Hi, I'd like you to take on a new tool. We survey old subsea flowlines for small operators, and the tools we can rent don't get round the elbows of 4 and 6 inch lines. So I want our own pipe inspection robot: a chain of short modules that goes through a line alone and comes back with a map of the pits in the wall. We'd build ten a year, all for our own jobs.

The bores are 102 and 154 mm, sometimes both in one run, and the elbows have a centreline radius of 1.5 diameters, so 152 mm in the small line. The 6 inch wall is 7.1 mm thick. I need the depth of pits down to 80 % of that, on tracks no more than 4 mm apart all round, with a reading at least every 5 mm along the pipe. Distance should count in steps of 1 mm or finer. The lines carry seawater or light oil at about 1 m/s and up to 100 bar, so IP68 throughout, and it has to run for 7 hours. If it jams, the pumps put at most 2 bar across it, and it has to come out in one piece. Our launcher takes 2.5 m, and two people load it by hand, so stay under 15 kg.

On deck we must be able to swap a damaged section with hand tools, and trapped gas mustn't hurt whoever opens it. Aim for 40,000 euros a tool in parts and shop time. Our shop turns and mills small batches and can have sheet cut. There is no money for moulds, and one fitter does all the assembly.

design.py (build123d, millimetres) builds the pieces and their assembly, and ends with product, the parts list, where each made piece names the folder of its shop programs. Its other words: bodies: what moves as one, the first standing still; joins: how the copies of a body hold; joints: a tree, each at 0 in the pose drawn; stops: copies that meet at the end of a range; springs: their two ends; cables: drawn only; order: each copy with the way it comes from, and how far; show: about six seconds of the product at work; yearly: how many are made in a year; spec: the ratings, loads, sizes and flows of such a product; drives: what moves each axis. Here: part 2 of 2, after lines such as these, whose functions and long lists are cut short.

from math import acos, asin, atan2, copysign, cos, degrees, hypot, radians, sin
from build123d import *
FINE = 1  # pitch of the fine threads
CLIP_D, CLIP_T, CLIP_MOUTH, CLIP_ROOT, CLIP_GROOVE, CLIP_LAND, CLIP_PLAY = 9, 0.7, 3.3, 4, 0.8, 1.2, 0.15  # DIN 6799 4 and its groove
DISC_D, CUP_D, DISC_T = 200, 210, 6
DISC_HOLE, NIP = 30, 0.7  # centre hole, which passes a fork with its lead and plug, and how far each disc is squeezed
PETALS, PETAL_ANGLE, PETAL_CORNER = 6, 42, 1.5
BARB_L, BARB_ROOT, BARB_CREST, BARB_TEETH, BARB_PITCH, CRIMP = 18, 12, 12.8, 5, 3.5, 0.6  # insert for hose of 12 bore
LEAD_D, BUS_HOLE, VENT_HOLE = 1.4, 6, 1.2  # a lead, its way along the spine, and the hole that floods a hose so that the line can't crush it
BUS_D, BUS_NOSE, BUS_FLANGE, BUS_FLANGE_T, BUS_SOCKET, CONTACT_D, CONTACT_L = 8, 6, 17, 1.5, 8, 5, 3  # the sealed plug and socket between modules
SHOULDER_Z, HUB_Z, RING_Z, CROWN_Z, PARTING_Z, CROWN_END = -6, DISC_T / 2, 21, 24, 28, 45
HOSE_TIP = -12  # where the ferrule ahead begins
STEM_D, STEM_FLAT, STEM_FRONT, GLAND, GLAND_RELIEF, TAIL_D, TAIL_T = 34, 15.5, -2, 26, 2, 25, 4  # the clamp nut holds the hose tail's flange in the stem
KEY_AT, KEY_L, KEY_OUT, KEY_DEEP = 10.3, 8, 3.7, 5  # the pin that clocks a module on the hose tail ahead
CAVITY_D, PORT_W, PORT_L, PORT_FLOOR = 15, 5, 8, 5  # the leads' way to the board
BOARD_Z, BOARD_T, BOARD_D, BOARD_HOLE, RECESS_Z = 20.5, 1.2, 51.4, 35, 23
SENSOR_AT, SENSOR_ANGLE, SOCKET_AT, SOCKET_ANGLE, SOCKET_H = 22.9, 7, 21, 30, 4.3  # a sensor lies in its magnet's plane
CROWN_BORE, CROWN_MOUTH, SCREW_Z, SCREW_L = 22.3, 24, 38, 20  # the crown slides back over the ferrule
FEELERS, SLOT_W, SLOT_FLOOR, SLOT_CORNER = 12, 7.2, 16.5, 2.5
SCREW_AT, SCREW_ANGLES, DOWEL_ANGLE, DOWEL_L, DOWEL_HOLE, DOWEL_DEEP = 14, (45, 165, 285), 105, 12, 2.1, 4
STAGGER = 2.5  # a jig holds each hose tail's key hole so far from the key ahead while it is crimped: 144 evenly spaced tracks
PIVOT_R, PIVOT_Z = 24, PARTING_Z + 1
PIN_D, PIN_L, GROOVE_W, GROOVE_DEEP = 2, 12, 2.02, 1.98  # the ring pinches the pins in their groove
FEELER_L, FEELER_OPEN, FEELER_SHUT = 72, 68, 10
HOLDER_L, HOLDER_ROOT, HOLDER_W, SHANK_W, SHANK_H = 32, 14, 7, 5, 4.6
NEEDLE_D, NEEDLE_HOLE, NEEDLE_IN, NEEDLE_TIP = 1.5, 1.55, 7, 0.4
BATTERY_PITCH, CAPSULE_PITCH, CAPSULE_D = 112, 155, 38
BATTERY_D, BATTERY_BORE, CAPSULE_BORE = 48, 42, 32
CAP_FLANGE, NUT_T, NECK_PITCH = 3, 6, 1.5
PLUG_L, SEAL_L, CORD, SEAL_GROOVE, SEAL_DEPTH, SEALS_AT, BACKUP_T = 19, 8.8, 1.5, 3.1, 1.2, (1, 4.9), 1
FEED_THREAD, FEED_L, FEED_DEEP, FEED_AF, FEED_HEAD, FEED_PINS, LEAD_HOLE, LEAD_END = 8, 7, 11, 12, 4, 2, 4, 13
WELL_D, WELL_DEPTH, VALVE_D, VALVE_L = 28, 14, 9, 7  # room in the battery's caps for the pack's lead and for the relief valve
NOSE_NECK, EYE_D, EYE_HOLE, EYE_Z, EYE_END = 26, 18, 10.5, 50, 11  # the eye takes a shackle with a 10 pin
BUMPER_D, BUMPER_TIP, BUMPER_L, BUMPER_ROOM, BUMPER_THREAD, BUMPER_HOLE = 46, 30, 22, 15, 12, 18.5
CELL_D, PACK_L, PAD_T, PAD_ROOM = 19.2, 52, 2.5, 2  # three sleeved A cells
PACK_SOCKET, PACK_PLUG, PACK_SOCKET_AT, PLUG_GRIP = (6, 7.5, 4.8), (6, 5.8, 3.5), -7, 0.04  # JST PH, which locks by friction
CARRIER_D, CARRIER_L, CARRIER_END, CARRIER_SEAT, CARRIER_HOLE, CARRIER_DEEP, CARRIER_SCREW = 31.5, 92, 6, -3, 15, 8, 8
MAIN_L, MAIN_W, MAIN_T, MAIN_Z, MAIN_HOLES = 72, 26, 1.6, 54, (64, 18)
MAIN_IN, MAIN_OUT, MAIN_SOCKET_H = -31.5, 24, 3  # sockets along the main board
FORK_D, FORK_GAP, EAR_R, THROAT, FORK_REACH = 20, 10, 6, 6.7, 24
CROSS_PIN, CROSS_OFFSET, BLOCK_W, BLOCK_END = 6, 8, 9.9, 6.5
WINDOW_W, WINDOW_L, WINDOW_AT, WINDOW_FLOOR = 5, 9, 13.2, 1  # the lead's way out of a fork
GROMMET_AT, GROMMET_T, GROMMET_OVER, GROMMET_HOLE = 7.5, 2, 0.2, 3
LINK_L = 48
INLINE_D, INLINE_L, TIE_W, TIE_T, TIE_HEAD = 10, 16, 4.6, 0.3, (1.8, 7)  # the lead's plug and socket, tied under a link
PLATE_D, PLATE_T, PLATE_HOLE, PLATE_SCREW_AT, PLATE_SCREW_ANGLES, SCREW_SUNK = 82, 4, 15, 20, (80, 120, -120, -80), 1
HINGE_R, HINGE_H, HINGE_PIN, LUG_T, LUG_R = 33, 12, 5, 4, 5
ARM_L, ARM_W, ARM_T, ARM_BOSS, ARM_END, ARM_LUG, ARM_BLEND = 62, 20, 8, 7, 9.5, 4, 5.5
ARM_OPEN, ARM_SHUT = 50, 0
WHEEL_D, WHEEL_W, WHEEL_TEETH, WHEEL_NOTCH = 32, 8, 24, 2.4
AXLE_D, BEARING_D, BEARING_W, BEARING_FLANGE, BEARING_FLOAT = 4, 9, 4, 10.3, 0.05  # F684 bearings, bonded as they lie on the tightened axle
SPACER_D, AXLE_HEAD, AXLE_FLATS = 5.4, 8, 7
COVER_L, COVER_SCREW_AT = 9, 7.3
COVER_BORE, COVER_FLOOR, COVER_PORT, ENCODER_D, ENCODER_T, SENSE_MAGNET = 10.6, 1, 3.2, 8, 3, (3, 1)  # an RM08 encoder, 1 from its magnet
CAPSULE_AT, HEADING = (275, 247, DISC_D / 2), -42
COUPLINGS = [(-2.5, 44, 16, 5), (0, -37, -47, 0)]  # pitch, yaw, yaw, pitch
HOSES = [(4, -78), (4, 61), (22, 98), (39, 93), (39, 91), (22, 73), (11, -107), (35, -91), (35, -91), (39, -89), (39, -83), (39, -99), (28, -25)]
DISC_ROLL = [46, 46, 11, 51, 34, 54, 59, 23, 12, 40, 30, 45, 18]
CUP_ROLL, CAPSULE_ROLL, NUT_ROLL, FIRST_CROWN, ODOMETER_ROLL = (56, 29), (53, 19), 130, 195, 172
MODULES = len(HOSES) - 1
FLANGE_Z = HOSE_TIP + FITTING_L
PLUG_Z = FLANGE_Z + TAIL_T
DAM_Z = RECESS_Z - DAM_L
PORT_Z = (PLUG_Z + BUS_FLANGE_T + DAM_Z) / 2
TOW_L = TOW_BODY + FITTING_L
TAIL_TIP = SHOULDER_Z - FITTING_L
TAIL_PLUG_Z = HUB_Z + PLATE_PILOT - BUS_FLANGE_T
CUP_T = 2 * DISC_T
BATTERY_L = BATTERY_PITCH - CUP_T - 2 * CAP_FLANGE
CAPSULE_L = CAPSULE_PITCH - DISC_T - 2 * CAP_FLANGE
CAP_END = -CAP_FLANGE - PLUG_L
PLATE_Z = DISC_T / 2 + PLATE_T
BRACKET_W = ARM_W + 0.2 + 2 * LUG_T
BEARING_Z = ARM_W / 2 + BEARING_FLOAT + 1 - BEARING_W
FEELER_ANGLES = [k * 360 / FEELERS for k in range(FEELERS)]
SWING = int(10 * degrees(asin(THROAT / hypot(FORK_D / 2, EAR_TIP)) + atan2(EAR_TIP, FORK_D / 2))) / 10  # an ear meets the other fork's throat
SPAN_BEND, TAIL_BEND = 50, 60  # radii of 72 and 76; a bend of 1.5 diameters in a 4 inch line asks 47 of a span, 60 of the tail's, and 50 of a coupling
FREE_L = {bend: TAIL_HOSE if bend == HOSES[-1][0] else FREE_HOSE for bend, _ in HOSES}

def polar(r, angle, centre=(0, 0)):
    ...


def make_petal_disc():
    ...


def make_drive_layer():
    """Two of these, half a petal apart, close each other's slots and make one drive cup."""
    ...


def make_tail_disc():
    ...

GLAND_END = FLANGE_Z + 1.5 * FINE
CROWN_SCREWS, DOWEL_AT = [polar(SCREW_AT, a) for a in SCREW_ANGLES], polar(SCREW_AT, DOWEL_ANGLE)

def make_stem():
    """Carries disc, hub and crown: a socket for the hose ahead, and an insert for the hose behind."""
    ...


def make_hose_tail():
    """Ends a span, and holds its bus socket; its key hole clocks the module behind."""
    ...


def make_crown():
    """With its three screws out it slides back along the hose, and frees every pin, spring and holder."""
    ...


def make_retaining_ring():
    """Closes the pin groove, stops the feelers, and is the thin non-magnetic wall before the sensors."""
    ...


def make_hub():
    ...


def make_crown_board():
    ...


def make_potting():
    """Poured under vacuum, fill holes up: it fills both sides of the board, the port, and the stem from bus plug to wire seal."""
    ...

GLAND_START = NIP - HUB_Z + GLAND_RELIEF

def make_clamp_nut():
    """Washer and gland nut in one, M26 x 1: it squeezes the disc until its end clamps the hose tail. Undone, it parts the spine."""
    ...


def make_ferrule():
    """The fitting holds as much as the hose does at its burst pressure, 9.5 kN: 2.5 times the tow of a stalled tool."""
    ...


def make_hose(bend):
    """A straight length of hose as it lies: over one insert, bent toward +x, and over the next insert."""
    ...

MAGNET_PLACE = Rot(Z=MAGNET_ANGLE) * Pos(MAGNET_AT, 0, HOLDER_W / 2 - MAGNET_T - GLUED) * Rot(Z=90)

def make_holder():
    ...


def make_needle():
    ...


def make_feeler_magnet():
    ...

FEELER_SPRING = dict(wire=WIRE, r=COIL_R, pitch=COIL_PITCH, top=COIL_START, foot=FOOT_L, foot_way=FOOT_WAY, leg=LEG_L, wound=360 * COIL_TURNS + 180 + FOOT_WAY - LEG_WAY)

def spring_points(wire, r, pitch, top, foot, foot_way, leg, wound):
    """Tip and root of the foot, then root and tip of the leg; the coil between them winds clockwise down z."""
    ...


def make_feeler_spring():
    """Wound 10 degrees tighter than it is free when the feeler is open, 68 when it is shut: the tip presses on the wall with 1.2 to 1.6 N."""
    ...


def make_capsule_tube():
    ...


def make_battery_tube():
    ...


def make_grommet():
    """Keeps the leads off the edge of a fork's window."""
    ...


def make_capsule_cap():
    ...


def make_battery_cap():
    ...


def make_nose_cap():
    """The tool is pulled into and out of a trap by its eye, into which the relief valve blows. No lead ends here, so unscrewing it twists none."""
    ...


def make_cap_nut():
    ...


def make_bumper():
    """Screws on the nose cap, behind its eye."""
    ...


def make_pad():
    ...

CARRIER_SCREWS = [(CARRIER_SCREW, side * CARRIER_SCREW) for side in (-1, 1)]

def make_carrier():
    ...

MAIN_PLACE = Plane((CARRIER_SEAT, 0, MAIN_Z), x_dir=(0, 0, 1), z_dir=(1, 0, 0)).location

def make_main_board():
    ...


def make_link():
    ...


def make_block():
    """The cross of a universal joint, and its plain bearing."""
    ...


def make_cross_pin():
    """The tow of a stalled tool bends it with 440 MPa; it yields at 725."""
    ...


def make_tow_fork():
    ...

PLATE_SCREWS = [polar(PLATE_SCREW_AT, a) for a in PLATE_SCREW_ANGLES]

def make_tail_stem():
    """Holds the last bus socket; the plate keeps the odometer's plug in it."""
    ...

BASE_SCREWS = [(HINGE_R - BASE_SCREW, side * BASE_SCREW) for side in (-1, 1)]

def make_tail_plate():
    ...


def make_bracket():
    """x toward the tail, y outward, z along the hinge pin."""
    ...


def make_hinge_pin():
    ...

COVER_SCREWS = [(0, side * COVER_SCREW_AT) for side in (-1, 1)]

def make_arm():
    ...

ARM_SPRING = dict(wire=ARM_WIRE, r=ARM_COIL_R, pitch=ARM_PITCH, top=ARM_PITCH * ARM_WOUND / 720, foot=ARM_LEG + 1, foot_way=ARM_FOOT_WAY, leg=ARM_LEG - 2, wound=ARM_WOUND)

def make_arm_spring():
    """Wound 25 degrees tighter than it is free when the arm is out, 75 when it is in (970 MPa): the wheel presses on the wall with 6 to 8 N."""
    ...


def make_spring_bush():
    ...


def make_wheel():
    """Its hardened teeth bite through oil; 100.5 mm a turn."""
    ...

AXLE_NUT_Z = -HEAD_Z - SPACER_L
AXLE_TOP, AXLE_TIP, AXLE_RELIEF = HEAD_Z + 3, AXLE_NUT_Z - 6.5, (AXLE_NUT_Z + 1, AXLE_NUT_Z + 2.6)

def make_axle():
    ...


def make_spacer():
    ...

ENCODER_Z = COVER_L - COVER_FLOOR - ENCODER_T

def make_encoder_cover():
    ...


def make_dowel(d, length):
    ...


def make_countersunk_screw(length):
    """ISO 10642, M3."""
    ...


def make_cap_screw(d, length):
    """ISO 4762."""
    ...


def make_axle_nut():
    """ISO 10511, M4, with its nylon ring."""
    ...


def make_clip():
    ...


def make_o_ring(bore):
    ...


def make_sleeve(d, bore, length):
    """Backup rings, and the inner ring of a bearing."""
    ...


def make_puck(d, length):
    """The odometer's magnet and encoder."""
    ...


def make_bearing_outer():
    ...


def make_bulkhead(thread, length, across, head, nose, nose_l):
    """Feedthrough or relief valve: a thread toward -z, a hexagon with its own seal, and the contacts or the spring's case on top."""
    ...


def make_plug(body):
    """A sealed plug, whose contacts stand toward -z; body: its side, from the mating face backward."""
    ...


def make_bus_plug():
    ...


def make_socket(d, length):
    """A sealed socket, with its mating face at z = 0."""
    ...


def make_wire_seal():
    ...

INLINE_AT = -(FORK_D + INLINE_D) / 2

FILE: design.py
def make_tie():
    """Round a link and the plug or socket under it."""
    edge = degrees(acos((FORK_D - INLINE_D) / (2 * INLINE_AT)))
    big, small = [polar(FORK_D / 2, a) for a in (-edge, 0, edge)], [polar(INLINE_D / 2, a, (INLINE_AT, 0)) for a in (edge, 180, -edge)]
    with BuildSketch() as bundle:
        with BuildLine():
            ThreePointArc(*big)
            Line(big[2], small[0])
            ThreePointArc(*small)
            Line(small[2], big[0])
        make_face()
    with BuildPart() as tie:
        with BuildSketch():
            offset(bundle.sketch, TIE_T)
            with Locations(Rot(Z=edge) * Pos(FORK_D / 2, TIE_HEAD[1])):
                Rectangle(*TIE_HEAD, align=(Align.MIN, Align.CENTER))
            add(bundle.sketch, mode=Mode.SUBTRACT)
        extrude(amount=TIE_W / 2, both=True)
    return tie.part


PACK_PLUG_AT = Pos(PACK_SOCKET_AT + PACK_SOCKET[0] / 2, 0, PACK_L + PACK_SOCKET[2] / 2)


def make_pack_plug():
    with BuildPart() as plug:
        Box(*PACK_PLUG)
    return plug.part


def make_pack():
    with BuildPart() as pack:
        with BuildSketch():
            RegularPolygon(CELL_D / 2 / cos(radians(30)), 3)
            offset(amount=CELL_D / 2)
        extrude(amount=PACK_L)
        with Locations((PACK_SOCKET_AT, 0, PACK_L)):
            Box(*PACK_SOCKET, align=(Align.CENTER, Align.CENTER, Align.MIN))
        with Locations(PACK_PLUG_AT):
            Box(PACK_PLUG[0], PACK_PLUG[1] - PLUG_GRIP, PACK_PLUG[2], mode=Mode.SUBTRACT)
    return pack.part


# ================================================================ Where the links lie
def along_bend(bend, way, share=1.0):
    """From the start of a hose's free length to a place along it."""
    radius = FREE_L[bend] / radians(bend)
    return Rot(Z=way) * Pos(X=radius) * Rot(Y=bend * share) * Pos(X=-radius) * Rot(Z=-way)


def coupling(fork, angles):
    """From the pin of the fork ahead: first block, link, second block, and the pin of the fork behind."""
    first = fork * Rot(Y=angles[0])
    link = first * Pos(Z=CROSS_OFFSET) * Rot(X=angles[1])
    second = link * Pos(Z=LINK_L) * Rot(X=angles[2]) * Pos(Z=CROSS_OFFSET)
    return first, link, second, second * Rot(Y=angles[3])


TURNED = Rot(Y=180)
capsule = Pos(CAPSULE_AT) * Rot(Z=HEADING) * Rot(Y=90) * Rot(Z=180)  # z = 0 in the middle of its first disc
battery = capsule * Pos(Z=-FORK_REACH - DISC_T / 2) * coupling(Pos(Z=BATTERY_PITCH + CUP_T / 2 + FORK_REACH), COUPLINGS[0])[3].inverse()  # z = 0 in the middle of the first cup
battery_tube = battery * Pos(Z=CUP_T / 2 + CAP_FLANGE)
pack = battery_tube * Pos(Z=PLUG_L + PAD_ROOM)
nose_cap = battery * Pos(Z=CUP_T / 2) * TURNED
battery_cap = battery * Pos(Z=BATTERY_PITCH - CUP_T / 2)
front_joint = coupling(battery_cap * Pos(Z=CUP_T + FORK_REACH), COUPLINGS[0])
capsule_tube = capsule * Pos(Z=DISC_T / 2 + CAP_FLANGE)
capsule_caps = [capsule * Pos(Z=DISC_T / 2) * TURNED, capsule * Pos(Z=CAPSULE_PITCH - DISC_T / 2) * Rot(Z=180)]
carrier = capsule_caps[0] * Pos(Z=CAP_END) * Rot(X=180)
rear_joint = coupling(capsule * Pos(Z=CAPSULE_PITCH + DISC_T / 2 + FORK_REACH), COUPLINGS[1])
inlines = [joint[1] * Pos(INLINE_AT, 0, LINK_L / 2) for joint in (front_joint, rear_joint)]
tow = rear_joint[3] * Rot(Z=180)
hose_starts, hose_ends, links = [rear_joint[3] * Pos(Z=TOW_L)], [], []
for k, lie in enumerate(HOSES):
    hose_ends.append(hose_starts[k] * along_bend(*lie))
    links.append(hose_ends[k] * Pos(Z=-HOSE_TIP if k < MODULES else -TAIL_TIP))
    if k < MODULES:
        hose_starts.append(links[k] * Pos(Z=CROWN_END))
modules = [link * Rot(Z=FIRST_CROWN + k * STAGGER) for k, link in enumerate(links[:-1])]
tail = links[-1] * Rot(Z=ODOMETER_ROLL)
bus_faces = [*[module * Pos(Z=PLUG_Z - BUS_NOSE) for module in modules], tail * Pos(Z=TAIL_PLUG_Z - BUS_NOSE)]
SIDEWAYS = Plane((0, 0, 0), x_dir=(0, 0, 1), z_dir=(0, 1, 0)).location  # x toward the tail, y outward, z along a tangential pin
pivots = [module * Rot(Z=a) * Pos(PIVOT_R, 0, PIVOT_Z) * SIDEWAYS for module in modules for a in FEELER_ANGLES]
feelers = [pivot * Rot(Z=FEELER_OPEN) for pivot in pivots]
hinge = tail * Pos(HINGE_R, 0, PLATE_Z + HINGE_H) * SIDEWAYS
arm = hinge * Rot(Z=ARM_OPEN)
axle = arm * Pos(X=ARM_L) * Rot(X=180)
cover = axle * Pos(Z=ARM_W / 2)
blocks = [place for joint in (front_joint, rear_joint) for place in (joint[0], joint[2] * TURNED)]
cross_pins = [place * pin for place in blocks for pin in (Rot(X=90), Pos(Z=CROSS_OFFSET) * Rot(Y=90) * Rot(Z=90))]
clipped = [*[(place, FORK_D) for place in cross_pins], (hinge, BRACKET_W)]
caps = [(nose_cap, CUP_T), (battery_cap, CUP_T), *[(cap, DISC_T) for cap in capsule_caps]]
windows = [*[cap * Pos(Z=grip + FORK_REACH - WINDOW_AT) for cap, grip in caps[1:]], tow * Pos(Z=WINDOW_AT)]
cap_nuts = [cap * Pos(Z=grip - NIP * grip / DISC_T) * Rot(Z=NUT_ROLL) for cap, grip in caps]
relief_valve, *feedthroughs = [cap * Pos(Z=CAP_END + well) * TURNED for (cap, grip), well in zip(caps, (WELL_DEPTH, WELL_DEPTH, 0, 0))]


def hoses(bend):
    return [start * Rot(Z=way) for start, (b, way) in zip(hose_starts, HOSES) if b == bend]


def seals(some, z):
    return [cap * Pos(Z=-CAP_FLANGE - at - z) for cap, grip in some for at in SEALS_AT]


def o_ring_bore(bore):
    return round(bore + 2 - 2 * CORD)


if __name__ == "__main__":
    petal_disc, drive_layer, stem, crown, ring, hub = make_petal_disc(), make_drive_layer(), make_stem(), make_crown(), make_retaining_ring(), make_hub()
    board, potting, clamp_nut, ferrule, hose_tail = make_crown_board(), make_potting(), make_clamp_nut(), make_ferrule(), make_hose_tail()
    holder, needle, magnet, feeler_spring = make_holder(), make_needle(), make_feeler_magnet(), make_feeler_spring()
    pin, dowel, key_pin = [make_dowel(PIN_D, length) for length in (PIN_L, DOWEL_L, KEY_L)]
    capsule_cap, cap_nut, pad, link, block, spacer = make_capsule_cap(), make_cap_nut(), make_pad(), make_link(), make_block(), make_spacer()
    hose = {bend: make_hose(bend) for bend in dict(HOSES)}
    bus_plug, bus_socket, wire_seal = make_bus_plug(), make_socket(BUS_D, BUS_SOCKET), make_wire_seal()
    lead_plug, lead_socket, tie = make_plug([(INLINE_D, 0), (INLINE_D, INLINE_L, 1)]), make_socket(INLINE_D, INLINE_L), make_tie()
    m3x12, m3x8, cross_pin, clip = make_countersunk_screw(12), make_countersunk_screw(8), make_cross_pin(), make_clip()
    ring_screw, carrier_screw, board_screw, cover_screw = make_cap_screw(3, SCREW_L), make_cap_screw(3, 12), make_cap_screw(2, 6), make_cap_screw(2, 12)
    o_ring = {bore: make_o_ring(o_ring_bore(bore)) for bore in (BATTERY_BORE, CAPSULE_BORE)}
    backup = {bore: make_sleeve(bore + 2, bore + 2 - 2 * SEAL_DEPTH, BACKUP_T) for bore in (BATTERY_BORE, CAPSULE_BORE)}
    feedthrough = make_bulkhead(FEED_THREAD, FEED_L, FEED_AF, FEED_HEAD, 6, FEED_PINS)
    outer_ring, inner_ring = make_bearing_outer(), make_sleeve(SPACER_D + 0.4, AXLE_D, BEARING_W)
    grommet, sides = make_grommet(), [axle, axle * Rot(X=180)]
    assembly = Compound(children=[
        battery_tube * make_battery_tube(),  # Battery tube-1
        nose_cap * make_nose_cap(),  # Nose cap-1
        battery_cap * make_battery_cap(),  # Battery cap-1
        *[cap * Rot(Z=roll + k * 180 / PETALS) * Pos(Z=(k + 0.5) * DISC_T) * drive_layer for (cap, grip), roll in zip(caps, CUP_ROLL) for k in (0, 1)],  # Drive layer
        *[place * cap_nut for place in cap_nuts],  # Cap nut
        *[place * o_ring[BATTERY_BORE] for place in seals(caps[:2], (SEAL_GROOVE - BACKUP_T) / 2)],  # Battery O-ring
        *[place * backup[BATTERY_BORE] for place in seals(caps[:2], SEAL_GROOVE)],  # Battery backup ring
        pack * make_pack(),  # Cell pack-1
        pack * PACK_PLUG_AT * make_pack_plug(),  # Pack plug-1
        *[battery_tube * Pos(Z=z) * pad for z in (PLUG_L, BATTERY_L - PLUG_L - PAD_T)],  # Pad
        relief_valve * make_bulkhead(FEED_THREAD, FEED_L, FEED_AF, FEED_HEAD, VALVE_D, VALVE_L),  # Relief valve-1
        cap_nuts[0] * Pos(Z=NUT_T) * make_bumper(),  # Bumper-1
        *[place * feedthrough for place in feedthroughs],  # Feedthrough
        capsule_tube * make_capsule_tube(),  # Capsule tube-1
        *[cap * capsule_cap for cap in capsule_caps],  # Capsule cap
        *[place * o_ring[CAPSULE_BORE] for place in seals(caps[2:], (SEAL_GROOVE - BACKUP_T) / 2)],  # Capsule O-ring
        *[place * backup[CAPSULE_BORE] for place in seals(caps[2:], SEAL_GROOVE)],  # Capsule backup ring
        carrier * make_carrier(),  # Carrier-1
        *[carrier * Pos(x, y, CARRIER_END) * carrier_screw for x, y in CARRIER_SCREWS],  # Carrier screw
        carrier * MAIN_PLACE * make_main_board(),  # Main board-1
        *[carrier * MAIN_PLACE * Pos(Z=MAIN_T) * place * board_screw for place in GridLocations(*MAIN_HOLES, 2, 2).local_locations],  # Board screw
        *[joint[1] * Rot(Z=90) * link for joint in (front_joint, rear_joint)],  # Link
        *[place * block for place in blocks],  # Block
        *[place * cross_pin for place in cross_pins],  # Cross pin
        *[place * Rot(X=end) * Pos(Z=span / 2 + CLIP_PLAY) * clip for place, span in clipped for end in (0, 180)],  # E-clip
        tow * make_tow_fork(),  # Tow fork-1
        *[place * Rot(X=90) * Pos(Z=GROMMET_AT) * grommet for place in windows],  # Grommet
        *[place * lead_socket for place in inlines],  # Lead socket
        *[place * lead_plug for place in inlines],  # Lead plug
        *[place * Pos(-INLINE_AT, 0, side * INLINE_L / 2) * tie for place in inlines for side in (-1, 1)],  # Cable tie
        *[place * Rot(Z=roll) * petal_disc for place, roll in zip(links[:-1], DISC_ROLL)],  # Petal disc
        *[capsule * Pos(Z=z) * Rot(Z=roll) * petal_disc for z, roll in zip((0, CAPSULE_PITCH), CAPSULE_ROLL)],  # Petal disc
        *[module * stem for module in modules],  # Stem
        *[module * crown for module in modules],  # Crown
        *[module * ring for module in modules],  # Retaining ring
        *[module * Pos(x, y, SCREW_Z) * ring_screw for module in modules for x, y in CROWN_SCREWS],  # Ring screw
        *[module * Pos(*DOWEL_AT, (RECESS_Z + PARTING_Z - DOWEL_L) / 2) * dowel for module in modules],  # Dowel
        *[module * Pos(-KEY_AT, 0, PLUG_Z - KEY_OUT) * key_pin for module in modules],  # Key pin
        *[module * Pos(Z=DAM_Z) * wire_seal for module in modules],  # Wire seal
        *[place * bus_plug for place in bus_faces],  # Bus plug
        *[place * bus_socket for place in bus_faces],  # Bus socket
        *[module * Pos(Z=BOARD_Z) * board for module in modules],  # Crown board
        *[module * hub for module in modules],  # Hub
        *[module * potting for module in modules],  # Potting
        *[module * clamp_nut for module in modules],  # Clamp nut
        *[place * holder for place in feelers],  # Holder
        *[place * Pos(X=HOLDER_L - NEEDLE_IN) * Rot(Y=90) * needle for place in feelers],  # Needle
        *[place * MAGNET_PLACE * magnet for place in feelers],  # Feeler magnet
        *[place * feeler_spring for place in pivots],  # Feeler spring
        *[place * Pos(Z=-PIN_L / 2) * pin for place in pivots],  # Pivot pin
        *[place * hose[4] for place in hoses(4)],  # Hose 4
        *[place * hose[11] for place in hoses(11)],  # Hose 11
        *[place * hose[22] for place in hoses(22)],  # Hose 22
        *[place * hose[28] for place in hoses(28)],  # Hose 28
        *[place * hose[35] for place in hoses(35)],  # Hose 35
        *[place * hose[39] for place in hoses(39)],  # Hose 39
        *[module * hose_tail for module in modules],  # Hose tail
        *[place * ferrule for start, end in zip(hose_starts, hose_ends) for place in (start * TURNED, end)],  # Ferrule
        tail * make_tail_stem(),  # Tail stem-1
        links[-1] * Rot(Z=DISC_ROLL[-1]) * make_tail_disc(),  # Tail disc-1
        tail * make_tail_plate(),  # Tail plate-1
        *[tail * Pos(x, y, PLATE_Z - SCREW_SUNK) * m3x12 for x, y in PLATE_SCREWS],  # Plate screw
        hinge * make_bracket(),  # Bracket-1
        *[tail * Pos(x, y, HUB_Z) * TURNED * m3x8 for x, y in BASE_SCREWS],  # Bracket screw
        hinge * make_hinge_pin(),  # Hinge pin-1
        hinge * make_spring_bush(),  # Spring bush-1
        hinge * make_arm_spring(),  # Arm spring-1
        arm * make_arm(),  # Odometer arm-1
        *[side * Pos(Z=BEARING_Z) * outer_ring for side in sides],  # Bearing outer ring
        *[side * Pos(Z=BEARING_Z) * inner_ring for side in sides],  # Bearing inner ring
        axle * make_wheel(),  # Wheel-1
        axle * make_axle(),  # Axle-1
        *[axle * Pos(Z=z) * spacer for z in (WHEEL_W / 2, -BEARING_Z, AXLE_NUT_Z)],  # Spacer
        axle * Pos(Z=AXLE_NUT_Z) * TURNED * make_axle_nut(),  # Axle nut-1
        axle * Pos(Z=AXLE_TOP - SENSE_MAGNET[1]) * make_puck(*SENSE_MAGNET),  # Odometer magnet-1
        cover * make_encoder_cover(),  # Encoder cover-1
        cover * Pos(Z=ENCODER_Z) * make_puck(ENCODER_D, ENCODER_T),  # Encoder-1
        *[cover * Pos(x, y, COVER_L) * cover_screw for x, y in COVER_SCREWS],  # Cover screw
    ])


# ================================================================ The product
def at(place, *point):
    return list((place * Pos(*point)).position)


def way(place, *direction):
    return list((place * Pos(*direction)).position - place.position)


def copies(name, first, last=None):
    return [f"{name}-{k}" for k in range(first, (last or first) + 1)]


def pinned(*numbers):
    """Cross pins with their clips."""
    return [copy for n in numbers for copy in (f"Cross pin-{n}", *copies("E-clip", 2 * n - 1, 2 * n))]


def put(names, place=None, direction=None, travel=30):
    step = {"put": [names] if isinstance(names, str) else names}
    return step if place is None else {**step, "from": way(place, *direction), "travel": travel}


def made(name, material, finish, **more):
    return {name: {"folder": name.lower().replace(" ", "_"), "material": material, "finish": finish, **more}}


def thread(male, d, pitch, start, end, xy=(0, 0)):
    return {"male": male, "d": d, "pitch": pitch, "from": [*xy, start], "to": [*xy, end]}


def cap_threads(bore, grip, neck):
    return [thread(True, bore + FINE, FINE, CAP_END, CAP_END + PLUG_L - SEAL_L - 2), thread(True, DISC_HOLE, NECK_PITCH, neck, grip - 0.5)]


def tube_threads(bore, length):
    return [thread(False, bore + FINE, FINE, SEAL_L, PLUG_L + 1.5), thread(False, bore + FINE, FINE, length - SEAL_L, length - PLUG_L - 1.5)]


STEEL, BRIGHT, BRASS, YELLOW, GREEN = "stainless steel 316", "stainless steel", "brass C360", "#e6b400 plastic", "#12701c plastic"
hose_names = [f"Hose {bend}-{[b for b, w in HOSES[:k + 1]].count(bend)}" for k, (bend, _) in enumerate(HOSES)]
link_names = [*[f"module {k + 1}" for k in range(MODULES)], "tail"]
hose_roots = ["tow fork", *link_names[:-1]]
inserts = list(zip(["Tow fork-1", *copies("Stem", 1, MODULES)], [*copies("Hose tail", 1, MODULES), "Tail stem-1"]))  # in the front and rear end of each hose
feeler_names = [f"feeler {k + 1}{letter}" for k in range(MODULES) for letter in "abcdefghijkl"[:FEELERS]]

pieces = {
    **made("Petal disc", "rubber", YELLOW), **made("Drive layer", "rubber", YELLOW), **made("Tail disc", "rubber", YELLOW),
    **made("Stem", STEEL, BRIGHT, threads=[thread(False, GLAND, FINE, STEM_FRONT, GLAND_END)]), **made("Hose tail", STEEL, BRIGHT),
    **made("Crown", "aluminium 6061-T6", "#46300f anodised aluminium"), **made("Retaining ring", STEEL, BRIGHT), **made("Hub", "TPU", GREEN),
    **made("Crown board", "FR4", "green plastic"), **made("Main board", "FR4", "green plastic"),
    **made("Clamp nut", STEEL, BRIGHT, threads=[thread(True, GLAND, FINE, FLANGE_Z, GLAND_START)]),
    **made("Ferrule", STEEL, BRIGHT, set=True),
    **made("Holder", BRASS, "brass"), **made("Needle", "stainless spring steel 301", BRIGHT), **made("Feeler spring", "stainless spring steel 301", BRIGHT),
    **made("Battery tube", STEEL, BRIGHT, threads=tube_threads(BATTERY_BORE, BATTERY_L)),
    **made("Capsule tube", STEEL, "polished stainless steel", threads=tube_threads(CAPSULE_BORE, CAPSULE_L)),
    **made("Nose cap", STEEL, BRIGHT, threads=cap_threads(BATTERY_BORE, CUP_T, NOSE_NECK)),
    **made("Battery cap", STEEL, BRIGHT, threads=cap_threads(BATTERY_BORE, CUP_T, CUP_T + NUT_T)),
    **made("Capsule cap", STEEL, BRIGHT, threads=cap_threads(CAPSULE_BORE, DISC_T, DISC_T + NUT_T)),
    **made("Cap nut", STEEL, BRIGHT, threads=[thread(False, DISC_HOLE, NECK_PITCH, 0, NUT_T)]),
    **made("Bumper", "TPU", YELLOW, threads=[thread(False, DISC_HOLE, NECK_PITCH, 0, BUMPER_THREAD)]),
    **made("Pad", "silicone", "grey rubber"), **made("Grommet", "rubber FKM", "black rubber"), **made("Carrier", "acetal (POM)", "white plastic"),
    **made("Link", STEEL, BRIGHT), **made("Block", "phosphor bronze", "bronze"), **made("Tow fork", STEEL, BRIGHT),
    **made("Tail stem", STEEL, BRIGHT), **made("Tail plate", STEEL, BRIGHT), **made("Bracket", STEEL, BRIGHT), **made("Odometer arm", STEEL, BRIGHT),
    **made("Arm spring", "stainless spring steel 301", BRIGHT), **made("Spring bush", "acetal (POM)", "black plastic"),
    **made("Wheel", "stainless steel 420", BRIGHT), **made("Axle", STEEL, BRIGHT), **made("Spacer", STEEL, BRIGHT), **made("Encoder cover", BRASS, "brass"),
    **made("Cross pin", "stainless steel 420", BRIGHT), **made("Hinge pin", "stainless steel 420", BRIGHT),
    **{f"Hose {bend}": {"bought": f"polyurethane hydraulic hose 12 x 21, aramid braid, 210 bar, bursts at 840, bend radius 70, {2 * BARB_L + FREE_L[bend]} long, lying bent {bend} degrees",
                        "material": "TPU", "finish": GREEN} for bend, _ in HOSES},
    "Potting": {"bought": "polyurethane potting resin", "material": "resin", "finish": GREEN},
    "Wire seal": {"bought": "wire seal 9 x 3, for a bore of 8 and two leads", "material": "silicone", "finish": "grey rubber"},
    "Bus plug": {"bought": "subsea micro plug 8 with flange, keyed, 5 pins 2 A, 300 bar", "material": "PPS-GF40", "finish": "black plastic", "grams": 2},
    "Bus socket": {"bought": "subsea micro socket 8, keyed, 5 pins 2 A, moulded on its leads, 300 bar", "material": "PPS-GF40", "finish": "black plastic", "grams": 1},
    **{f"Lead {half}": {"bought": f"subsea in-line {half} 10, keyed, 4 pins 2 A, moulded on its leads, 300 bar", "material": "rubber CR", "finish": "black rubber", "grams": 3} for half in ("plug", "socket")},
    "Cable tie": {"bought": "stainless cable tie 4.6 wide", "material": STEEL, "finish": BRIGHT, "flexible": True},
    "Feeler magnet": {"bought": "samarium-cobalt bar magnet 4 x 1.5 x 1.5, magnetised along its length", "finish": "nickel", "grams": 0.08},
    "Odometer magnet": {"bought": "samarium-cobalt disc magnet 3 x 1, magnetised across", "finish": "nickel", "grams": 0.06},
    "Encoder": {"bought": "magnetic encoder RM08, 8 x 3, potted, 3.3 V 26 mA, incremental, channels A and B, 256 counts a turn", "finish": "black plastic", "grams": 1},
    "Cell pack": {"bought": "primary lithium battery pack 3 x ER18505M, 10.8 V 3.5 Ah, sleeved, with protection diodes, fuse, thermistor and socket", "finish": "blue plastic", "grams": 105},
    "Pack plug": {"bought": "keyed plug JST PH, 2 pins 2 A", "material": "PA6", "finish": "white plastic", "grams": 0.2},
    "Feedthrough": {"bought": "pressure feedthrough M8 x 1, 4 pins 2 A, glass sealed, with O-ring, 300 bar", "material": STEEL, "finish": BRIGHT, "grams": 7, "threads": [thread(True, FEED_THREAD, FINE, 0, -FEED_L)]},
    "Relief valve": {"bought": "subsea relief valve M8 x 1, with O-ring, opens outward at 1 bar, holds 300 bar from outside", "material": STEEL, "finish": BRIGHT, "grams": 9,
                     "threads": [thread(True, FEED_THREAD, FINE, 0, -FEED_L)]},
    **{f"{name} O-ring": {"bought": f"ORING {o_ring_bore(bore)}x{CORD}", "material": "rubber FKM"} for name, bore in (("Battery", BATTERY_BORE), ("Capsule", CAPSULE_BORE))},
    **{f"{name} backup ring": {"bought": f"split PTFE backup ring for O-ring {o_ring_bore(bore)} x {CORD}", "material": "PTFE", "finish": "white plastic", "flexible": True} for name, bore in (("Battery", BATTERY_BORE), ("Capsule", CAPSULE_BORE))},
    **{f"Bearing {ring} ring": {"bought": "flanged stainless ball bearing F684-2RS, 4 x 9 x 4", "material": "stainless steel 420", "finish": BRIGHT} for ring in ("outer", "inner")},
    **{name: {"bought": size, "material": STEEL, "finish": BRIGHT} for name, size in {
        "Pivot pin": f"ISO2338 {PIN_D}x{PIN_L}", "Dowel": f"ISO2338 {PIN_D}x{DOWEL_L}", "Key pin": f"ISO2338 {PIN_D}x{KEY_L}", "E-clip": f"DIN6799 {CLIP_ROOT}",
        "Ring screw": f"ISO4762 M3x{SCREW_L}", "Plate screw": "ISO10642 M3x12", "Bracket screw": "ISO10642 M3x8", "Carrier screw": "ISO4762 M3x12",
        "Board screw": "ISO4762 M2x6", "Cover screw": "ISO4762 M2x12", "Axle nut": "ISO10511 M4"}.items()},
}

bodies = {
    "capsule": ["Capsule tube-1", *copies("Capsule cap", 1, 2), *copies("Capsule O-ring", 1, 4), *copies("Capsule backup ring", 1, 4), *copies("Cap nut", 3, 4),
                *copies("Petal disc", MODULES + 1, MODULES + 2), *copies("Feedthrough", 2, 3), "Carrier-1", *copies("Carrier screw", 1, 2), "Main board-1",
                *copies("Board screw", 1, 4), *copies("Grommet", 2, 3), *pinned(3, 5)],
    "block 2": ["Block-2"], "link 1": ["Link-1", *pinned(2, 4), "Lead socket-1", "Lead plug-1", *copies("Cable tie", 1, 2)], "block 1": ["Block-1"],
    "battery": ["Battery tube-1", "Nose cap-1", "Battery cap-1", *copies("Drive layer", 1, 4), *copies("Cap nut", 1, 2), *copies("Battery O-ring", 1, 4), *copies("Battery backup ring", 1, 4),
                "Cell pack-1", "Pack plug-1", *copies("Pad", 1, 2), "Relief valve-1", "Bumper-1", "Feedthrough-1", "Grommet-1", *pinned(1)],
    "block 3": ["Block-3"], "link 2": ["Link-2", *pinned(6, 8), "Lead socket-2", "Lead plug-2", *copies("Cable tie", 3, 4)], "block 4": ["Block-4"],
    "tow fork": ["Tow fork-1", "Grommet-4", *pinned(7), hose_names[0], "Ferrule-1"],
    **{f"module {k}": [*[f"{name}-{k}" for name in ("Stem", "Crown", "Retaining ring", "Dowel", "Key pin", "Crown board", "Hub", "Potting", "Wire seal", "Petal disc", "Clamp nut",
                                                    "Hose tail", "Bus plug", "Bus socket")],
                       hose_names[k], *copies("Ferrule", 2 * k, 2 * k + 1), *copies("Ring screw", 3 * k - 2, 3 * k),
                       *[c for name in ("Pivot pin", "Feeler spring") for c in copies(name, FEELERS * (k - 1) + 1, FEELERS * k)]] for k in range(1, MODULES + 1)},
    **{name: [f"Holder-{n}", f"Needle-{n}", f"Feeler magnet-{n}"] for n, name in enumerate(feeler_names, 1)},
    "tail": ["Tail stem-1", "Tail disc-1", "Tail plate-1", *copies("Plate screw", 1, len(PLATE_SCREWS)), f"Bus plug-{len(HOSES)}", f"Bus socket-{len(HOSES)}", f"Ferrule-{2 * len(HOSES)}", "Bracket-1",
             *copies("Bracket screw", 1, 2), "Hinge pin-1", *copies("E-clip", 2 * len(clipped) - 1, 2 * len(clipped)), "Spring bush-1", "Arm spring-1"],
    "odometer arm": ["Odometer arm-1", *copies("Bearing outer ring", 1, 2), "Encoder cover-1", "Encoder-1", *copies("Cover screw", 1, 2)],
    "odometer wheel": ["Wheel-1", "Axle-1", *copies("Spacer", 1, 3), *copies("Bearing inner ring", 1, 2), "Axle nut-1", "Odometer magnet-1"],
}

pin_names = [*copies("Cross pin", 1, len(cross_pins)), "Hinge pin-1"]

# Threads in metal get a threadlocker that hand tools undo; those in plastics grip by themselves, and the axle has a lock nut.
joins = [
    *[[clip, name, "snap"] for n, name in enumerate(pin_names, 1) for clip in copies("E-clip", 2 * n - 1, 2 * n)],
    # In a cap, resin fills the hole behind the grommet: it seals the feedthrough's pins and grips the leads; it is left undrawn
    *[[f"Grommet-{n}", fork, "glue"] for n, fork in enumerate(("Battery cap-1", "Capsule cap-1", "Capsule cap-2", "Tow fork-1"), 1)],
    *[[f"Cable tie-{2 * n - k}", tied, "tie"] for n in (1, 2) for k, half in enumerate(("plug", "socket")) for tied in (f"Link-{n}", f"Lead {half}-{n}")],
    ["Pack plug-1", "Cell pack-1", "press"],
    *[[f"Bearing outer ring-{n}", "Odometer arm-1", "glue"] for n in (1, 2)], ["Encoder-1", "Encoder cover-1", "glue"], ["Odometer magnet-1", "Axle-1", "glue"],
    *[[f"Potting-{k}", f"{name}-{k}", "glue"] for k in range(1, MODULES + 1) for name in ("Hub", "Crown board", "Stem", "Retaining ring", "Bus plug")],
    *[[f"{name}-{k}", f"{seat}-{k}", "press"] for k in range(1, MODULES + 1) for name, seat in (("Key pin", "Stem"), ("Wire seal", "Stem"), ("Dowel", "Retaining ring"))],
    *[[f"Bus socket-{k}", rear, "glue"] for k, (front, rear) in enumerate(inserts, 1)],
    *[join for n in range(1, len(feelers) + 1) for join in ([f"Needle-{n}", f"Holder-{n}", "solder"], [f"Feeler magnet-{n}", f"Holder-{n}", "glue"])],
    *[[name, part, "crimp"] for k, name in enumerate(hose_names) for part in (*inserts[k], *copies("Ferrule", 2 * k + 1, 2 * k + 2))],
]

joints, stops = [], []
for n, (joint, angles, ahead, behind) in enumerate(zip((front_joint, rear_joint), COUPLINGS, ("battery", "capsule"), ("capsule", "tow fork")), 1):
    chain = [ahead, f"block {2 * n - 1}", f"link {n}", f"block {2 * n}", behind]
    pins = [(joint[0], (0, 1, 0)), (joint[1], (1, 0, 0)), (joint[1] * Pos(Z=LINK_L), (1, 0, 0)), (joint[3], (0, 1, 0))]
    sign = -1 if behind == "capsule" else 1
    for k in range(4)[::sign]:
        (place, axis), (on, moves) = pins[k], chain[k:k + 2][::sign]
        joints.append({"name": f"coupling {n} {('front pitch', 'front yaw', 'rear yaw', 'rear pitch')[k]}", "type": "hinge", "on": on, "moves": moves, "at": at(place, 0, 0, 0),
                       "axis": [sign * v for v in way(place, *axis)], "range": [-SWING - angles[k], SWING - angles[k]], "limp": True})
span_yaw = []
for k, link_name in enumerate(link_names):
    before, after = way(links[k - 1] if k else tow, 0, 0, 1), way(links[k], 0, 0, 1)
    span_yaw.append(round((degrees(atan2(after[1], after[0]) - atan2(before[1], before[0])) + 180) % 360 - 180))
    # A hose bends in any plane; its joint shows the level one
    middle, most = hose_starts[k] * along_bend(*HOSES[k], 0.5), TAIL_BEND if k == MODULES else SPAN_BEND
    joints.append({"name": f"span {k + 1} yaw", "type": "hinge", "on": hose_roots[k], "moves": link_name, "at": at(middle, 0, 0, 0), "axis": [0, 0, 1],
                   "range": [min(-most - span_yaw[k], 0), max(most - span_yaw[k], 0)], "flexes": hose_names[k]})
for n, (name, pivot) in enumerate(zip(feeler_names, pivots)):
    joints.append({"name": name, "type": "hinge", "on": link_names[n // FEELERS], "moves": name, "at": at(pivot, 0, 0, 0), "axis": way(pivot, 0, 0, 1), "range": [FEELER_SHUT - FEELER_OPEN, 0]})
    stops += [{"joint": name, "at": end, "between": [f"Holder-{n + 1}", f"Retaining ring-{n // FEELERS + 1}"]} for end in (FEELER_SHUT - FEELER_OPEN, 0)]
joints += [{"name": "odometer arm", "type": "hinge", "on": "tail", "moves": "odometer arm", "at": at(hinge, 0, 0, 0), "axis": way(hinge, 0, 0, 1), "range": [ARM_SHUT - ARM_OPEN, 0]},
           {"name": "odometer wheel", "type": "hinge", "on": "odometer arm", "moves": "odometer wheel", "at": at(axle, 0, 0, 0), "axis": way(axle, 0, 0, 1)}]
stops += [{"joint": "odometer arm", "at": end, "between": ["Odometer arm-1", "Bracket-1"]} for end in (ARM_SHUT - ARM_OPEN, 0)]

feeler_tips, arm_tips = spring_points(**FEELER_SPRING), spring_points(**ARM_SPRING)
springs = [{"copy": f"Feeler spring-{n + 1}", "from": [link_names[n // FEELERS], at(pivot, *feeler_tips[0])], "to": [name, at(pivot, *feeler_tips[3])]}
           for n, (name, pivot) in enumerate(zip(feeler_names, pivots))]
springs.append({"copy": "Arm spring-1", "from": ["tail", at(hinge, *arm_tips[0])], "to": ["odometer arm", at(hinge, *arm_tips[3])]})

FRONT, REAR = (0, 0, -1), (0, 0, 1)


def feeler_steps(n):
    place = feelers[n - 1]
    return {"group": feeler_names[n - 1], "steps": [
        put(f"Holder-{n}"), put(f"Needle-{n}", place, (1, 0, 0), 10), put(f"Feeler magnet-{n}", place, REAR, 4), put(f"Feeler spring-{n}", place, FRONT, 8), put(f"Pivot pin-{n}", place, FRONT, 12)]}


def crown_steps(k):
    place, own = modules[k - 1], range(FEELERS * (k - 1) + 1, FEELERS * k + 1)
    return {"group": f"crown {k}", "steps": [
        put(f"Crown-{k}"), *[step for n in own for step in (feeler_steps(n), put(f"@{feeler_names[n - 1]}", place, FRONT, 40))],
        put(f"Retaining ring-{k}", place, FRONT, 15), put(f"Dowel-{k}", place, FRONT, 15)]}


def span_steps(k):
    """Hose k is crimped on the tow fork or a stem; crown and the next module's nut are threaded on it before its rear end is crimped."""
    start, end, hose, (front, rear) = hose_starts[k], hose_ends[k], hose_names[k], inserts[k]
    crown = [crown_steps(k), {"put": [f"@crown {k}"], "along": hose}, put(copies("Ring screw", 3 * k - 2, 3 * k), start, REAR, SCREW_L)] if k else []
    nut = [{"put": [f"Clamp nut-{k + 1}"], "along": hose}] if k < MODULES else []
    return [put(front), put(f"Ferrule-{2 * k + 1}", start, REAR, 23), put(hose, start, REAR, 20), *crown, *nut,
            {"group": f"hose end {k + 1}", "steps": [put(rear), put(f"Ferrule-{2 * k + 2}", end, FRONT, 23)]}, put(f"@hose end {k + 1}", end, REAR, 23),
            put(f"Bus socket-{k + 1}", end, REAR, 18)]


def module_steps(k):
    """A module with the span behind it is one spare part."""
    place = modules[k - 1]
    return {"group": f"module {k}", "steps": [
        *span_steps(k), put(f"Key pin-{k}", place, FRONT, 22), put(f"Wire seal-{k}", place, FRONT, 28), put(f"Bus plug-{k}", place, FRONT, 20),
        put(f"Crown board-{k}", place, FRONT, 28), put(f"Hub-{k}", place, FRONT, 26), {"put": [f"Potting-{k}"], "in_place": "poured"}, put(f"Petal disc-{k}", place, FRONT, 10)]}


def cap_steps(name, housing, first, more):
    return {"group": name.lower().replace("-", " "), "steps": [
        put(name), *[{"put": copies(f"{housing} {ring}", first, first + 1), "in_place": "opened"} for ring in ("backup ring", "O-ring")], *more]}


def pin_steps(n):
    place, span = clipped[n - 1]
    return [put(pin_names[n - 1], place, REAR, span + 4), put(copies("E-clip", 2 * n - 1, 2 * n), place, (-1, 0, 0), CLIP_D)]


def coupling_steps(n, joint, behind):
    first, second = 2 * n - 1, 2 * n
    return [put(f"Block-{first}", joint[0], REAR, 15), *pin_steps(2 * first - 1), put(f"Link-{n}", joint[1], REAR, 15), *pin_steps(2 * first),
            put(f"Block-{second}", joint[2], REAR, 15), *pin_steps(2 * second), put(behind, joint[3], REAR, 15), *pin_steps(2 * second - 1),
            {"group": f"connector {n}", "steps": [put(f"Lead socket-{n}"), put(f"Lead plug-{n}", joint[1], REAR, 8)]}, put(f"@connector {n}", joint[1], (-1, 0, 0), 12),
            {"put": copies("Cable tie", first, second), "in_place": "tied"}]


plate_steps = {"group": "tail plate", "steps": [
    put("Tail plate-1"), put("Bracket-1", tail, REAR), put(copies("Bracket screw", 1, 2), tail, FRONT, 12),
    {"group": "odometer", "steps": [
        put("Odometer arm-1"), put("Wheel-1", arm, (1, 0, 0), 35), put("Spacer-1", axle, REAR, 10), put("Spacer-2", axle, FRONT, 10),
        put(["Bearing outer ring-1", "Bearing inner ring-1"], axle, REAR, 8), put(["Bearing outer ring-2", "Bearing inner ring-2"], axle, FRONT, 8),
        put("Axle-1", axle, REAR, 35), put("Odometer magnet-1", axle, REAR, 5), put("Spacer-3", axle, FRONT, 10), put("Axle nut-1", axle, FRONT, 8),
        {"group": "encoder", "steps": [put("Encoder cover-1"), put("Encoder-1", axle, FRONT, 12)]}, put("@encoder", axle, REAR, 8), put(copies("Cover screw", 1, 2), axle, REAR, 20),
        {"group": "arm spring", "steps": [put("Spring bush-1"), put("Arm spring-1", arm, REAR, 16)]}, put("@arm spring", arm, (-0.5, -1, 0), 20)]},
    put("@odometer", tail, REAR, 20), *pin_steps(len(clipped))]}

# In service, the pack is drawn out at the nose and unplugged; a coupling parts at its pins and its plug, which lets cups and capsule discs off;
# a clamp nut parts the spine and frees that disc; a crown slides back for its feelers; the tail plate comes off with the odometer and its plug.
# The nut is held back on the hose while the ferrule under it is crimped, and is screwed home last, which the steps leave out
order = [
    put("Battery tube-1"),
    cap_steps("Battery cap-1", "Battery", 3, [put("Feedthrough-1", battery, FRONT, 24)]), put("@battery cap 1", battery, REAR, 22),
    {"group": "pack", "steps": [put("Cell pack-1"), put("Pack plug-1", pack, (1, 0, 0), 8)]},
    put("Pad-2", battery, FRONT, 80), put("@pack", battery, FRONT, 85), put("Pad-1", battery, FRONT, 25),
    cap_steps("Nose cap-1", "Battery", 1, [put("Relief valve-1", battery, REAR, 24)]), put("@nose cap 1", battery, FRONT, 22),
    put("Drive layer-1", battery, FRONT, 65), put("Drive layer-2", battery, FRONT, 60), put("Cap nut-1", battery, FRONT, 55), put("Bumper-1", battery, FRONT, 50),
    put("Drive layer-3", battery, REAR, 45), put("Drive layer-4", battery, REAR, 40), put("Cap nut-2", battery, REAR, 32),
    {"group": "capsule", "steps": [
        cap_steps("Capsule cap-1", "Capsule", 1, [put("Feedthrough-2", capsule, REAR, 10), put("Carrier-1", capsule, REAR, 10), put(copies("Carrier screw", 1, 2), capsule, REAR, 15),
                                                  put("Main board-1", carrier, (1, 0, 0), 20), put(copies("Board screw", 1, 4), carrier, (1, 0, 0), 10)]),
        put("@capsule cap 1"), put("Capsule tube-1", capsule, REAR, 120),
        cap_steps("Capsule cap-2", "Capsule", 3, [put("Feedthrough-3", capsule, FRONT, 10)]), put("@capsule cap 2", capsule, REAR, 22),
        put(f"Petal disc-{MODULES + 1}", capsule, FRONT, 36), put("Cap nut-3", capsule, FRONT, 32), put(f"Petal disc-{MODULES + 2}", capsule, REAR, 36), put("Cap nut-4", capsule, REAR, 32)]},
    *coupling_steps(1, front_joint, "@capsule"),
    {"group": "tow fork", "steps": span_steps(0)}, *coupling_steps(2, rear_joint, "@tow fork"),
    *[put(f"Grommet-{n}", place, (0, -1, 0), 8) for n, place in enumerate(windows, 1)],
    *[step for k, place in enumerate(modules, 1) for step in (module_steps(k), put(f"@module {k}", place, REAR, 20))],
    put("Tail disc-1", tail, REAR, 12), put(f"Bus plug-{len(HOSES)}", tail, REAR, 14),
    plate_steps, put("@tail plate", tail, REAR, 12), put(copies("Plate screw", 1, len(PLATE_SCREWS)), tail, REAR, 15),
]

# Supply: cell pack, 10.8 V, 1 A at most -> pack plug -> feedthrough 1 -> connector under link 1 -> feedthrough 2 -> fuse on the main board; 0.27 A while it logs.
# That connector is the switch: mating it starts the tool, and its plug takes the download lead, since the data pair runs forward to it.
# Main board: 5 V, 0.5 A, from its converter -> feedthrough 3 -> connector under link 2 -> bus; 3.3 V, 0.06 A for processor, memory and accelerometer.
# Two leads run side by side, each a twisted pair: red for supply and ground, black for RS-485 A and B. From the pack, red is plus and black minus.
# Bus (5 V, ground, A, B): from a crown board's OUT socket to the bus socket at the end of its hose, and from the next module's bus plug to its IN socket.
# The crowns are read in turn; the bus falls to 4.2 V at the last one, so nothing hangs on it without a regulator.
# The last crown's regulator feeds the odometer's encoder, 3.3 V and 26 mA. In that span red is 3.3 V and ground, black the encoder's A and B:
# pins 7, 2, 6 and 5 of the OUT socket go to pins 5, 2, 3 and 4 of the bus socket, so that no other module can put 5 V on the encoder.
# The moulded plug under link 2 and the first bus socket pass no bore: their leads are threaded bare, then spliced and sealed in the first hose tail
# Crown board: a resettable fuse of its own; 3.3 V, 37 mA on average, switched to its twelve Hall sensors, each on an input of its processor's converter;
# an accelerometer logs its roll, so a span's twist is known.
# 144 tracks of 12 bit, read 330 times a second (every 3 mm at 1 m/s), fill 1.8 of the 2 GB in seven hours.
# The leads in the housings are long enough to plug in before pack or cap goes home; that slack is left undrawn
# Nothing is driven, so there is no stop button: the tool halts with the flow.
OUT, IN = 1, -1
# A stalled tool stretches a hose by up to 39 %. The leads in it are heat-set in a double helix at least 45 % longer than its free length, and take no pull.
LEAD_TURNS, LEAD_SWELL = [*[3] * MODULES, 4], 4.2  # one more turn in the tail's longer hose


def through(body, place, point, direction=REAR):
    return [body, at(place, *point), way(place, *direction)]


def backward(points):
    return [[body, point, [-v for v in direction]] for body, point, direction in points[::-1]]


def from_socket(k, side, y):
    """From a socket of crown board k through the stem's port: OUT to the wire seal, IN to the bus plug."""
    place, body = modules[k], link_names[k]
    return [through(body, place * Rot(Z=side * SOCKET_ANGLE), (SOCKET_AT, y, BOARD_Z - SOCKET_H), FRONT),
            through(body, place, (SOCKET_AT, y + side * 5.5, PORT_Z - 4), (-0.2, -side, 0)), through(body, place, (STEM_FLAT, y + side * 1.7, PORT_Z), (-1, 0, 0.3)),
            through(body, place, (CAVITY_D / 2, y + side * 1.7, PORT_Z - side), (-1, 0, 0)), through(body, place, (0, y, PORT_Z + side * (DAM_Z - PORT_Z)), (0, 0, side))]


def in_hose(k, y, share):
    """Where a lead lies, so far along the free length of hose k: its helix swells from the bore of one insert and narrows into the next."""
    swell = copysign(LEAD_SWELL, y) * sin(radians(180 * share))
    return (hose_starts[k] * along_bend(*HOSES[k], share) * Rot(Z=FIRST_CROWN + k * STAGGER + 360 * LEAD_TURNS[k] * share) * Pos(Y=y + swell)).position


def along_span(k, y):
    """Inside span k, from the insert ahead to the bus socket."""
    half = 2 * LEAD_TURNS[k]  # quarter turns
    riders = [link_names[k - 1] if k else "tow fork", *[hose_roots[k]] * half, *[link_names[k]] * half]
    helix = [[body, list(in_hose(k, y, share)), list((in_hose(k, y, share + 0.01) - in_hose(k, y, share - 0.01)).normalized())]
             for body, share in zip(riders, [n / (2 * half) for n in range(len(riders))])]
    return [*helix, through(link_names[k], bus_faces[k], (0, y, -BUS_SOCKET))]


def out_of_window(body, window, x, bore=-1):
    """From the bore on that side of a fork's window out through its grommet."""
    return [through(body, window, (x, 0, bore * 5.5), (0, 0, -bore)), *[through(body, window, (x, -y, 0), (0, -1, 0)) for y in (GROMMET_AT, GROMMET_AT + GROMMET_T)]]


def out_of_cap(body, n, x):
    """From the outer pins of feedthrough n."""
    return [through(body, feedthroughs[n] * TURNED, (x, 0, FEED_L)), *out_of_window(body, windows[n], x)]


def to_connector(n, end, y):
    """A slack loop round the front (-1) or rear (1) joint of coupling n, to that end of its connector."""
    joint, side = (front_joint, rear_joint)[n - 1], 2 * n - 3
    block = joint[0] if end < 0 else joint[2] * Pos(Z=-CROSS_OFFSET)
    return [through(f"block {2 * n - (end < 0)}", block, (y - 16, side * 20, CROSS_OFFSET / 2 + end * 10), (-1, -side * 0.4, -end * 0.4)),
            through(f"link {n}", inlines[n - 1], (0, y, end * INLINE_L), (0, 0, -end))]


def to_encoder(y):
    """Out of the tail plate, in a loop past the hinge, and along the arm, to which the leads are laced through its window."""
    z = ARM_W / 2 + ENCODER_Z + ENCODER_T / 2
    return [through("tail", tail, (0, y, TAIL_PLUG_Z + BUS_FLANGE_T)), through("tail", tail, (1.5, y + 2, PLATE_Z + 7), (0.3, 0.2, 1)),
            through("tail", tail, (11, y - 2, PLATE_Z + 20), (1, -0.4, 0)), through("tail", tail, (21, y - 9, PLATE_Z + 18), (1, -0.6, 0.1)),
            through("odometer arm", arm, (16, y - 4, -ARM_W / 2 - 2), (1, 0.2, 0)), through("odometer arm", arm, (32, y - 2, -ARM_W / 2 - 2), (1, 0, 0)),
            through("odometer arm", arm, (ARM_L - ARM_END - 3, y, -z), (1, 0, 0)), through("odometer arm", arm, (ARM_L - ENCODER_D / 2, y, -z), (1, 0, 0))]


def harness(y):
    """All the runs of one lead, y beside the middle of their way."""
    main, pin_end = carrier * MAIN_PLACE * Pos(Z=MAIN_T + MAIN_SOCKET_H / 2), FEED_HEAD + FEED_PINS
    return [[through("battery", pack * PACK_PLUG_AT, (PACK_PLUG[0] / 2, y, 0), (1, 0, 0)), through("battery", feedthroughs[0], (-2, y, pin_end), FRONT)],
            [*out_of_cap("battery", 0, y), *to_connector(1, -1, y)], [*out_of_cap("capsule", 1, -y), *to_connector(1, 1, y)],
            [through("capsule", feedthroughs[1], (0, -y, pin_end)), through("capsule", main, (MAIN_IN - 3, y, 0), (1, 0, 0))],
            [through("capsule", main, (MAIN_OUT + 3, y, 0), (1, 0, 0)), through("capsule", feedthroughs[2], (0, y, pin_end), FRONT)],
            [*out_of_cap("capsule", 2, y), *to_connector(2, -1, -y)],
            [*backward([*out_of_window("tow fork", windows[3], y, 1), *to_connector(2, 1, -y)]), *along_span(0, y)],
            *[run for k in range(MODULES) for run in (from_socket(k, IN, y), [*from_socket(k, OUT, y), *along_span(k + 1, y)])],
            to_encoder(y)]


cables = [{"d": LEAD_D, "finish": finish, "through": run} for side, finish in ((-1, "#8a1f35 rubber"), (1, "black rubber")) for run in harness(side * (LEAD_D + 0.1) / 2)]


def passing(first):
    bend = range(first, first + 3)
    return {**{f"span {k + 1} yaw": 26 * (k in bend) - drawn for k, drawn in enumerate(span_yaw)},
            **{name: -45 * (n // FEELERS in bend) for n, name in enumerate(feeler_names)}}


straightened = {f"coupling {n} {end} yaw": -angles[k] / 3 for n, angles in enumerate(COUPLINGS, 1) for k, end in ((1, "front"), (2, "rear"))}
climbing = {"coupling 1 rear pitch": 20}
show = [{"move": {**passing(0), **straightened, "odometer wheel": 720}, "seconds": 1.6},
        {"move": {**passing(3), "odometer wheel": 1260}, "seconds": 1},
        {"move": {**passing(6), "odometer wheel": 1800}, "seconds": 1},
        {"move": {**passing(9), "odometer arm": -40, "odometer wheel": 2340}, "seconds": 1},
        {"move": {**passing(MODULES + 1), **climbing, "odometer arm": 0, "odometer wheel": 2880}, "seconds": 1.4}]

product = {
    "name": "Feeler snake pig", "yearly": 10, "pieces": pieces, "bodies": bodies, "joins": joins, "joints": joints, "stops": stops, "springs": springs,
    "cables": cables, "drives": [], "order": order, "show": show,
    "spec": {"grams": 12300, "volts": 10.8, "watts": 3, "ip": 68, "run_hours": 7,
             "loads": [{"on": "Tow fork-1", "newtons": 3730, "way": way(tow, *REAR), "at": at(tow, 0, 0, TOW_L - BARB_L)},
                       *[{"in": tube, "bar": 100} for tube in ("Battery tube-1", "Capsule tube-1")]]},
}
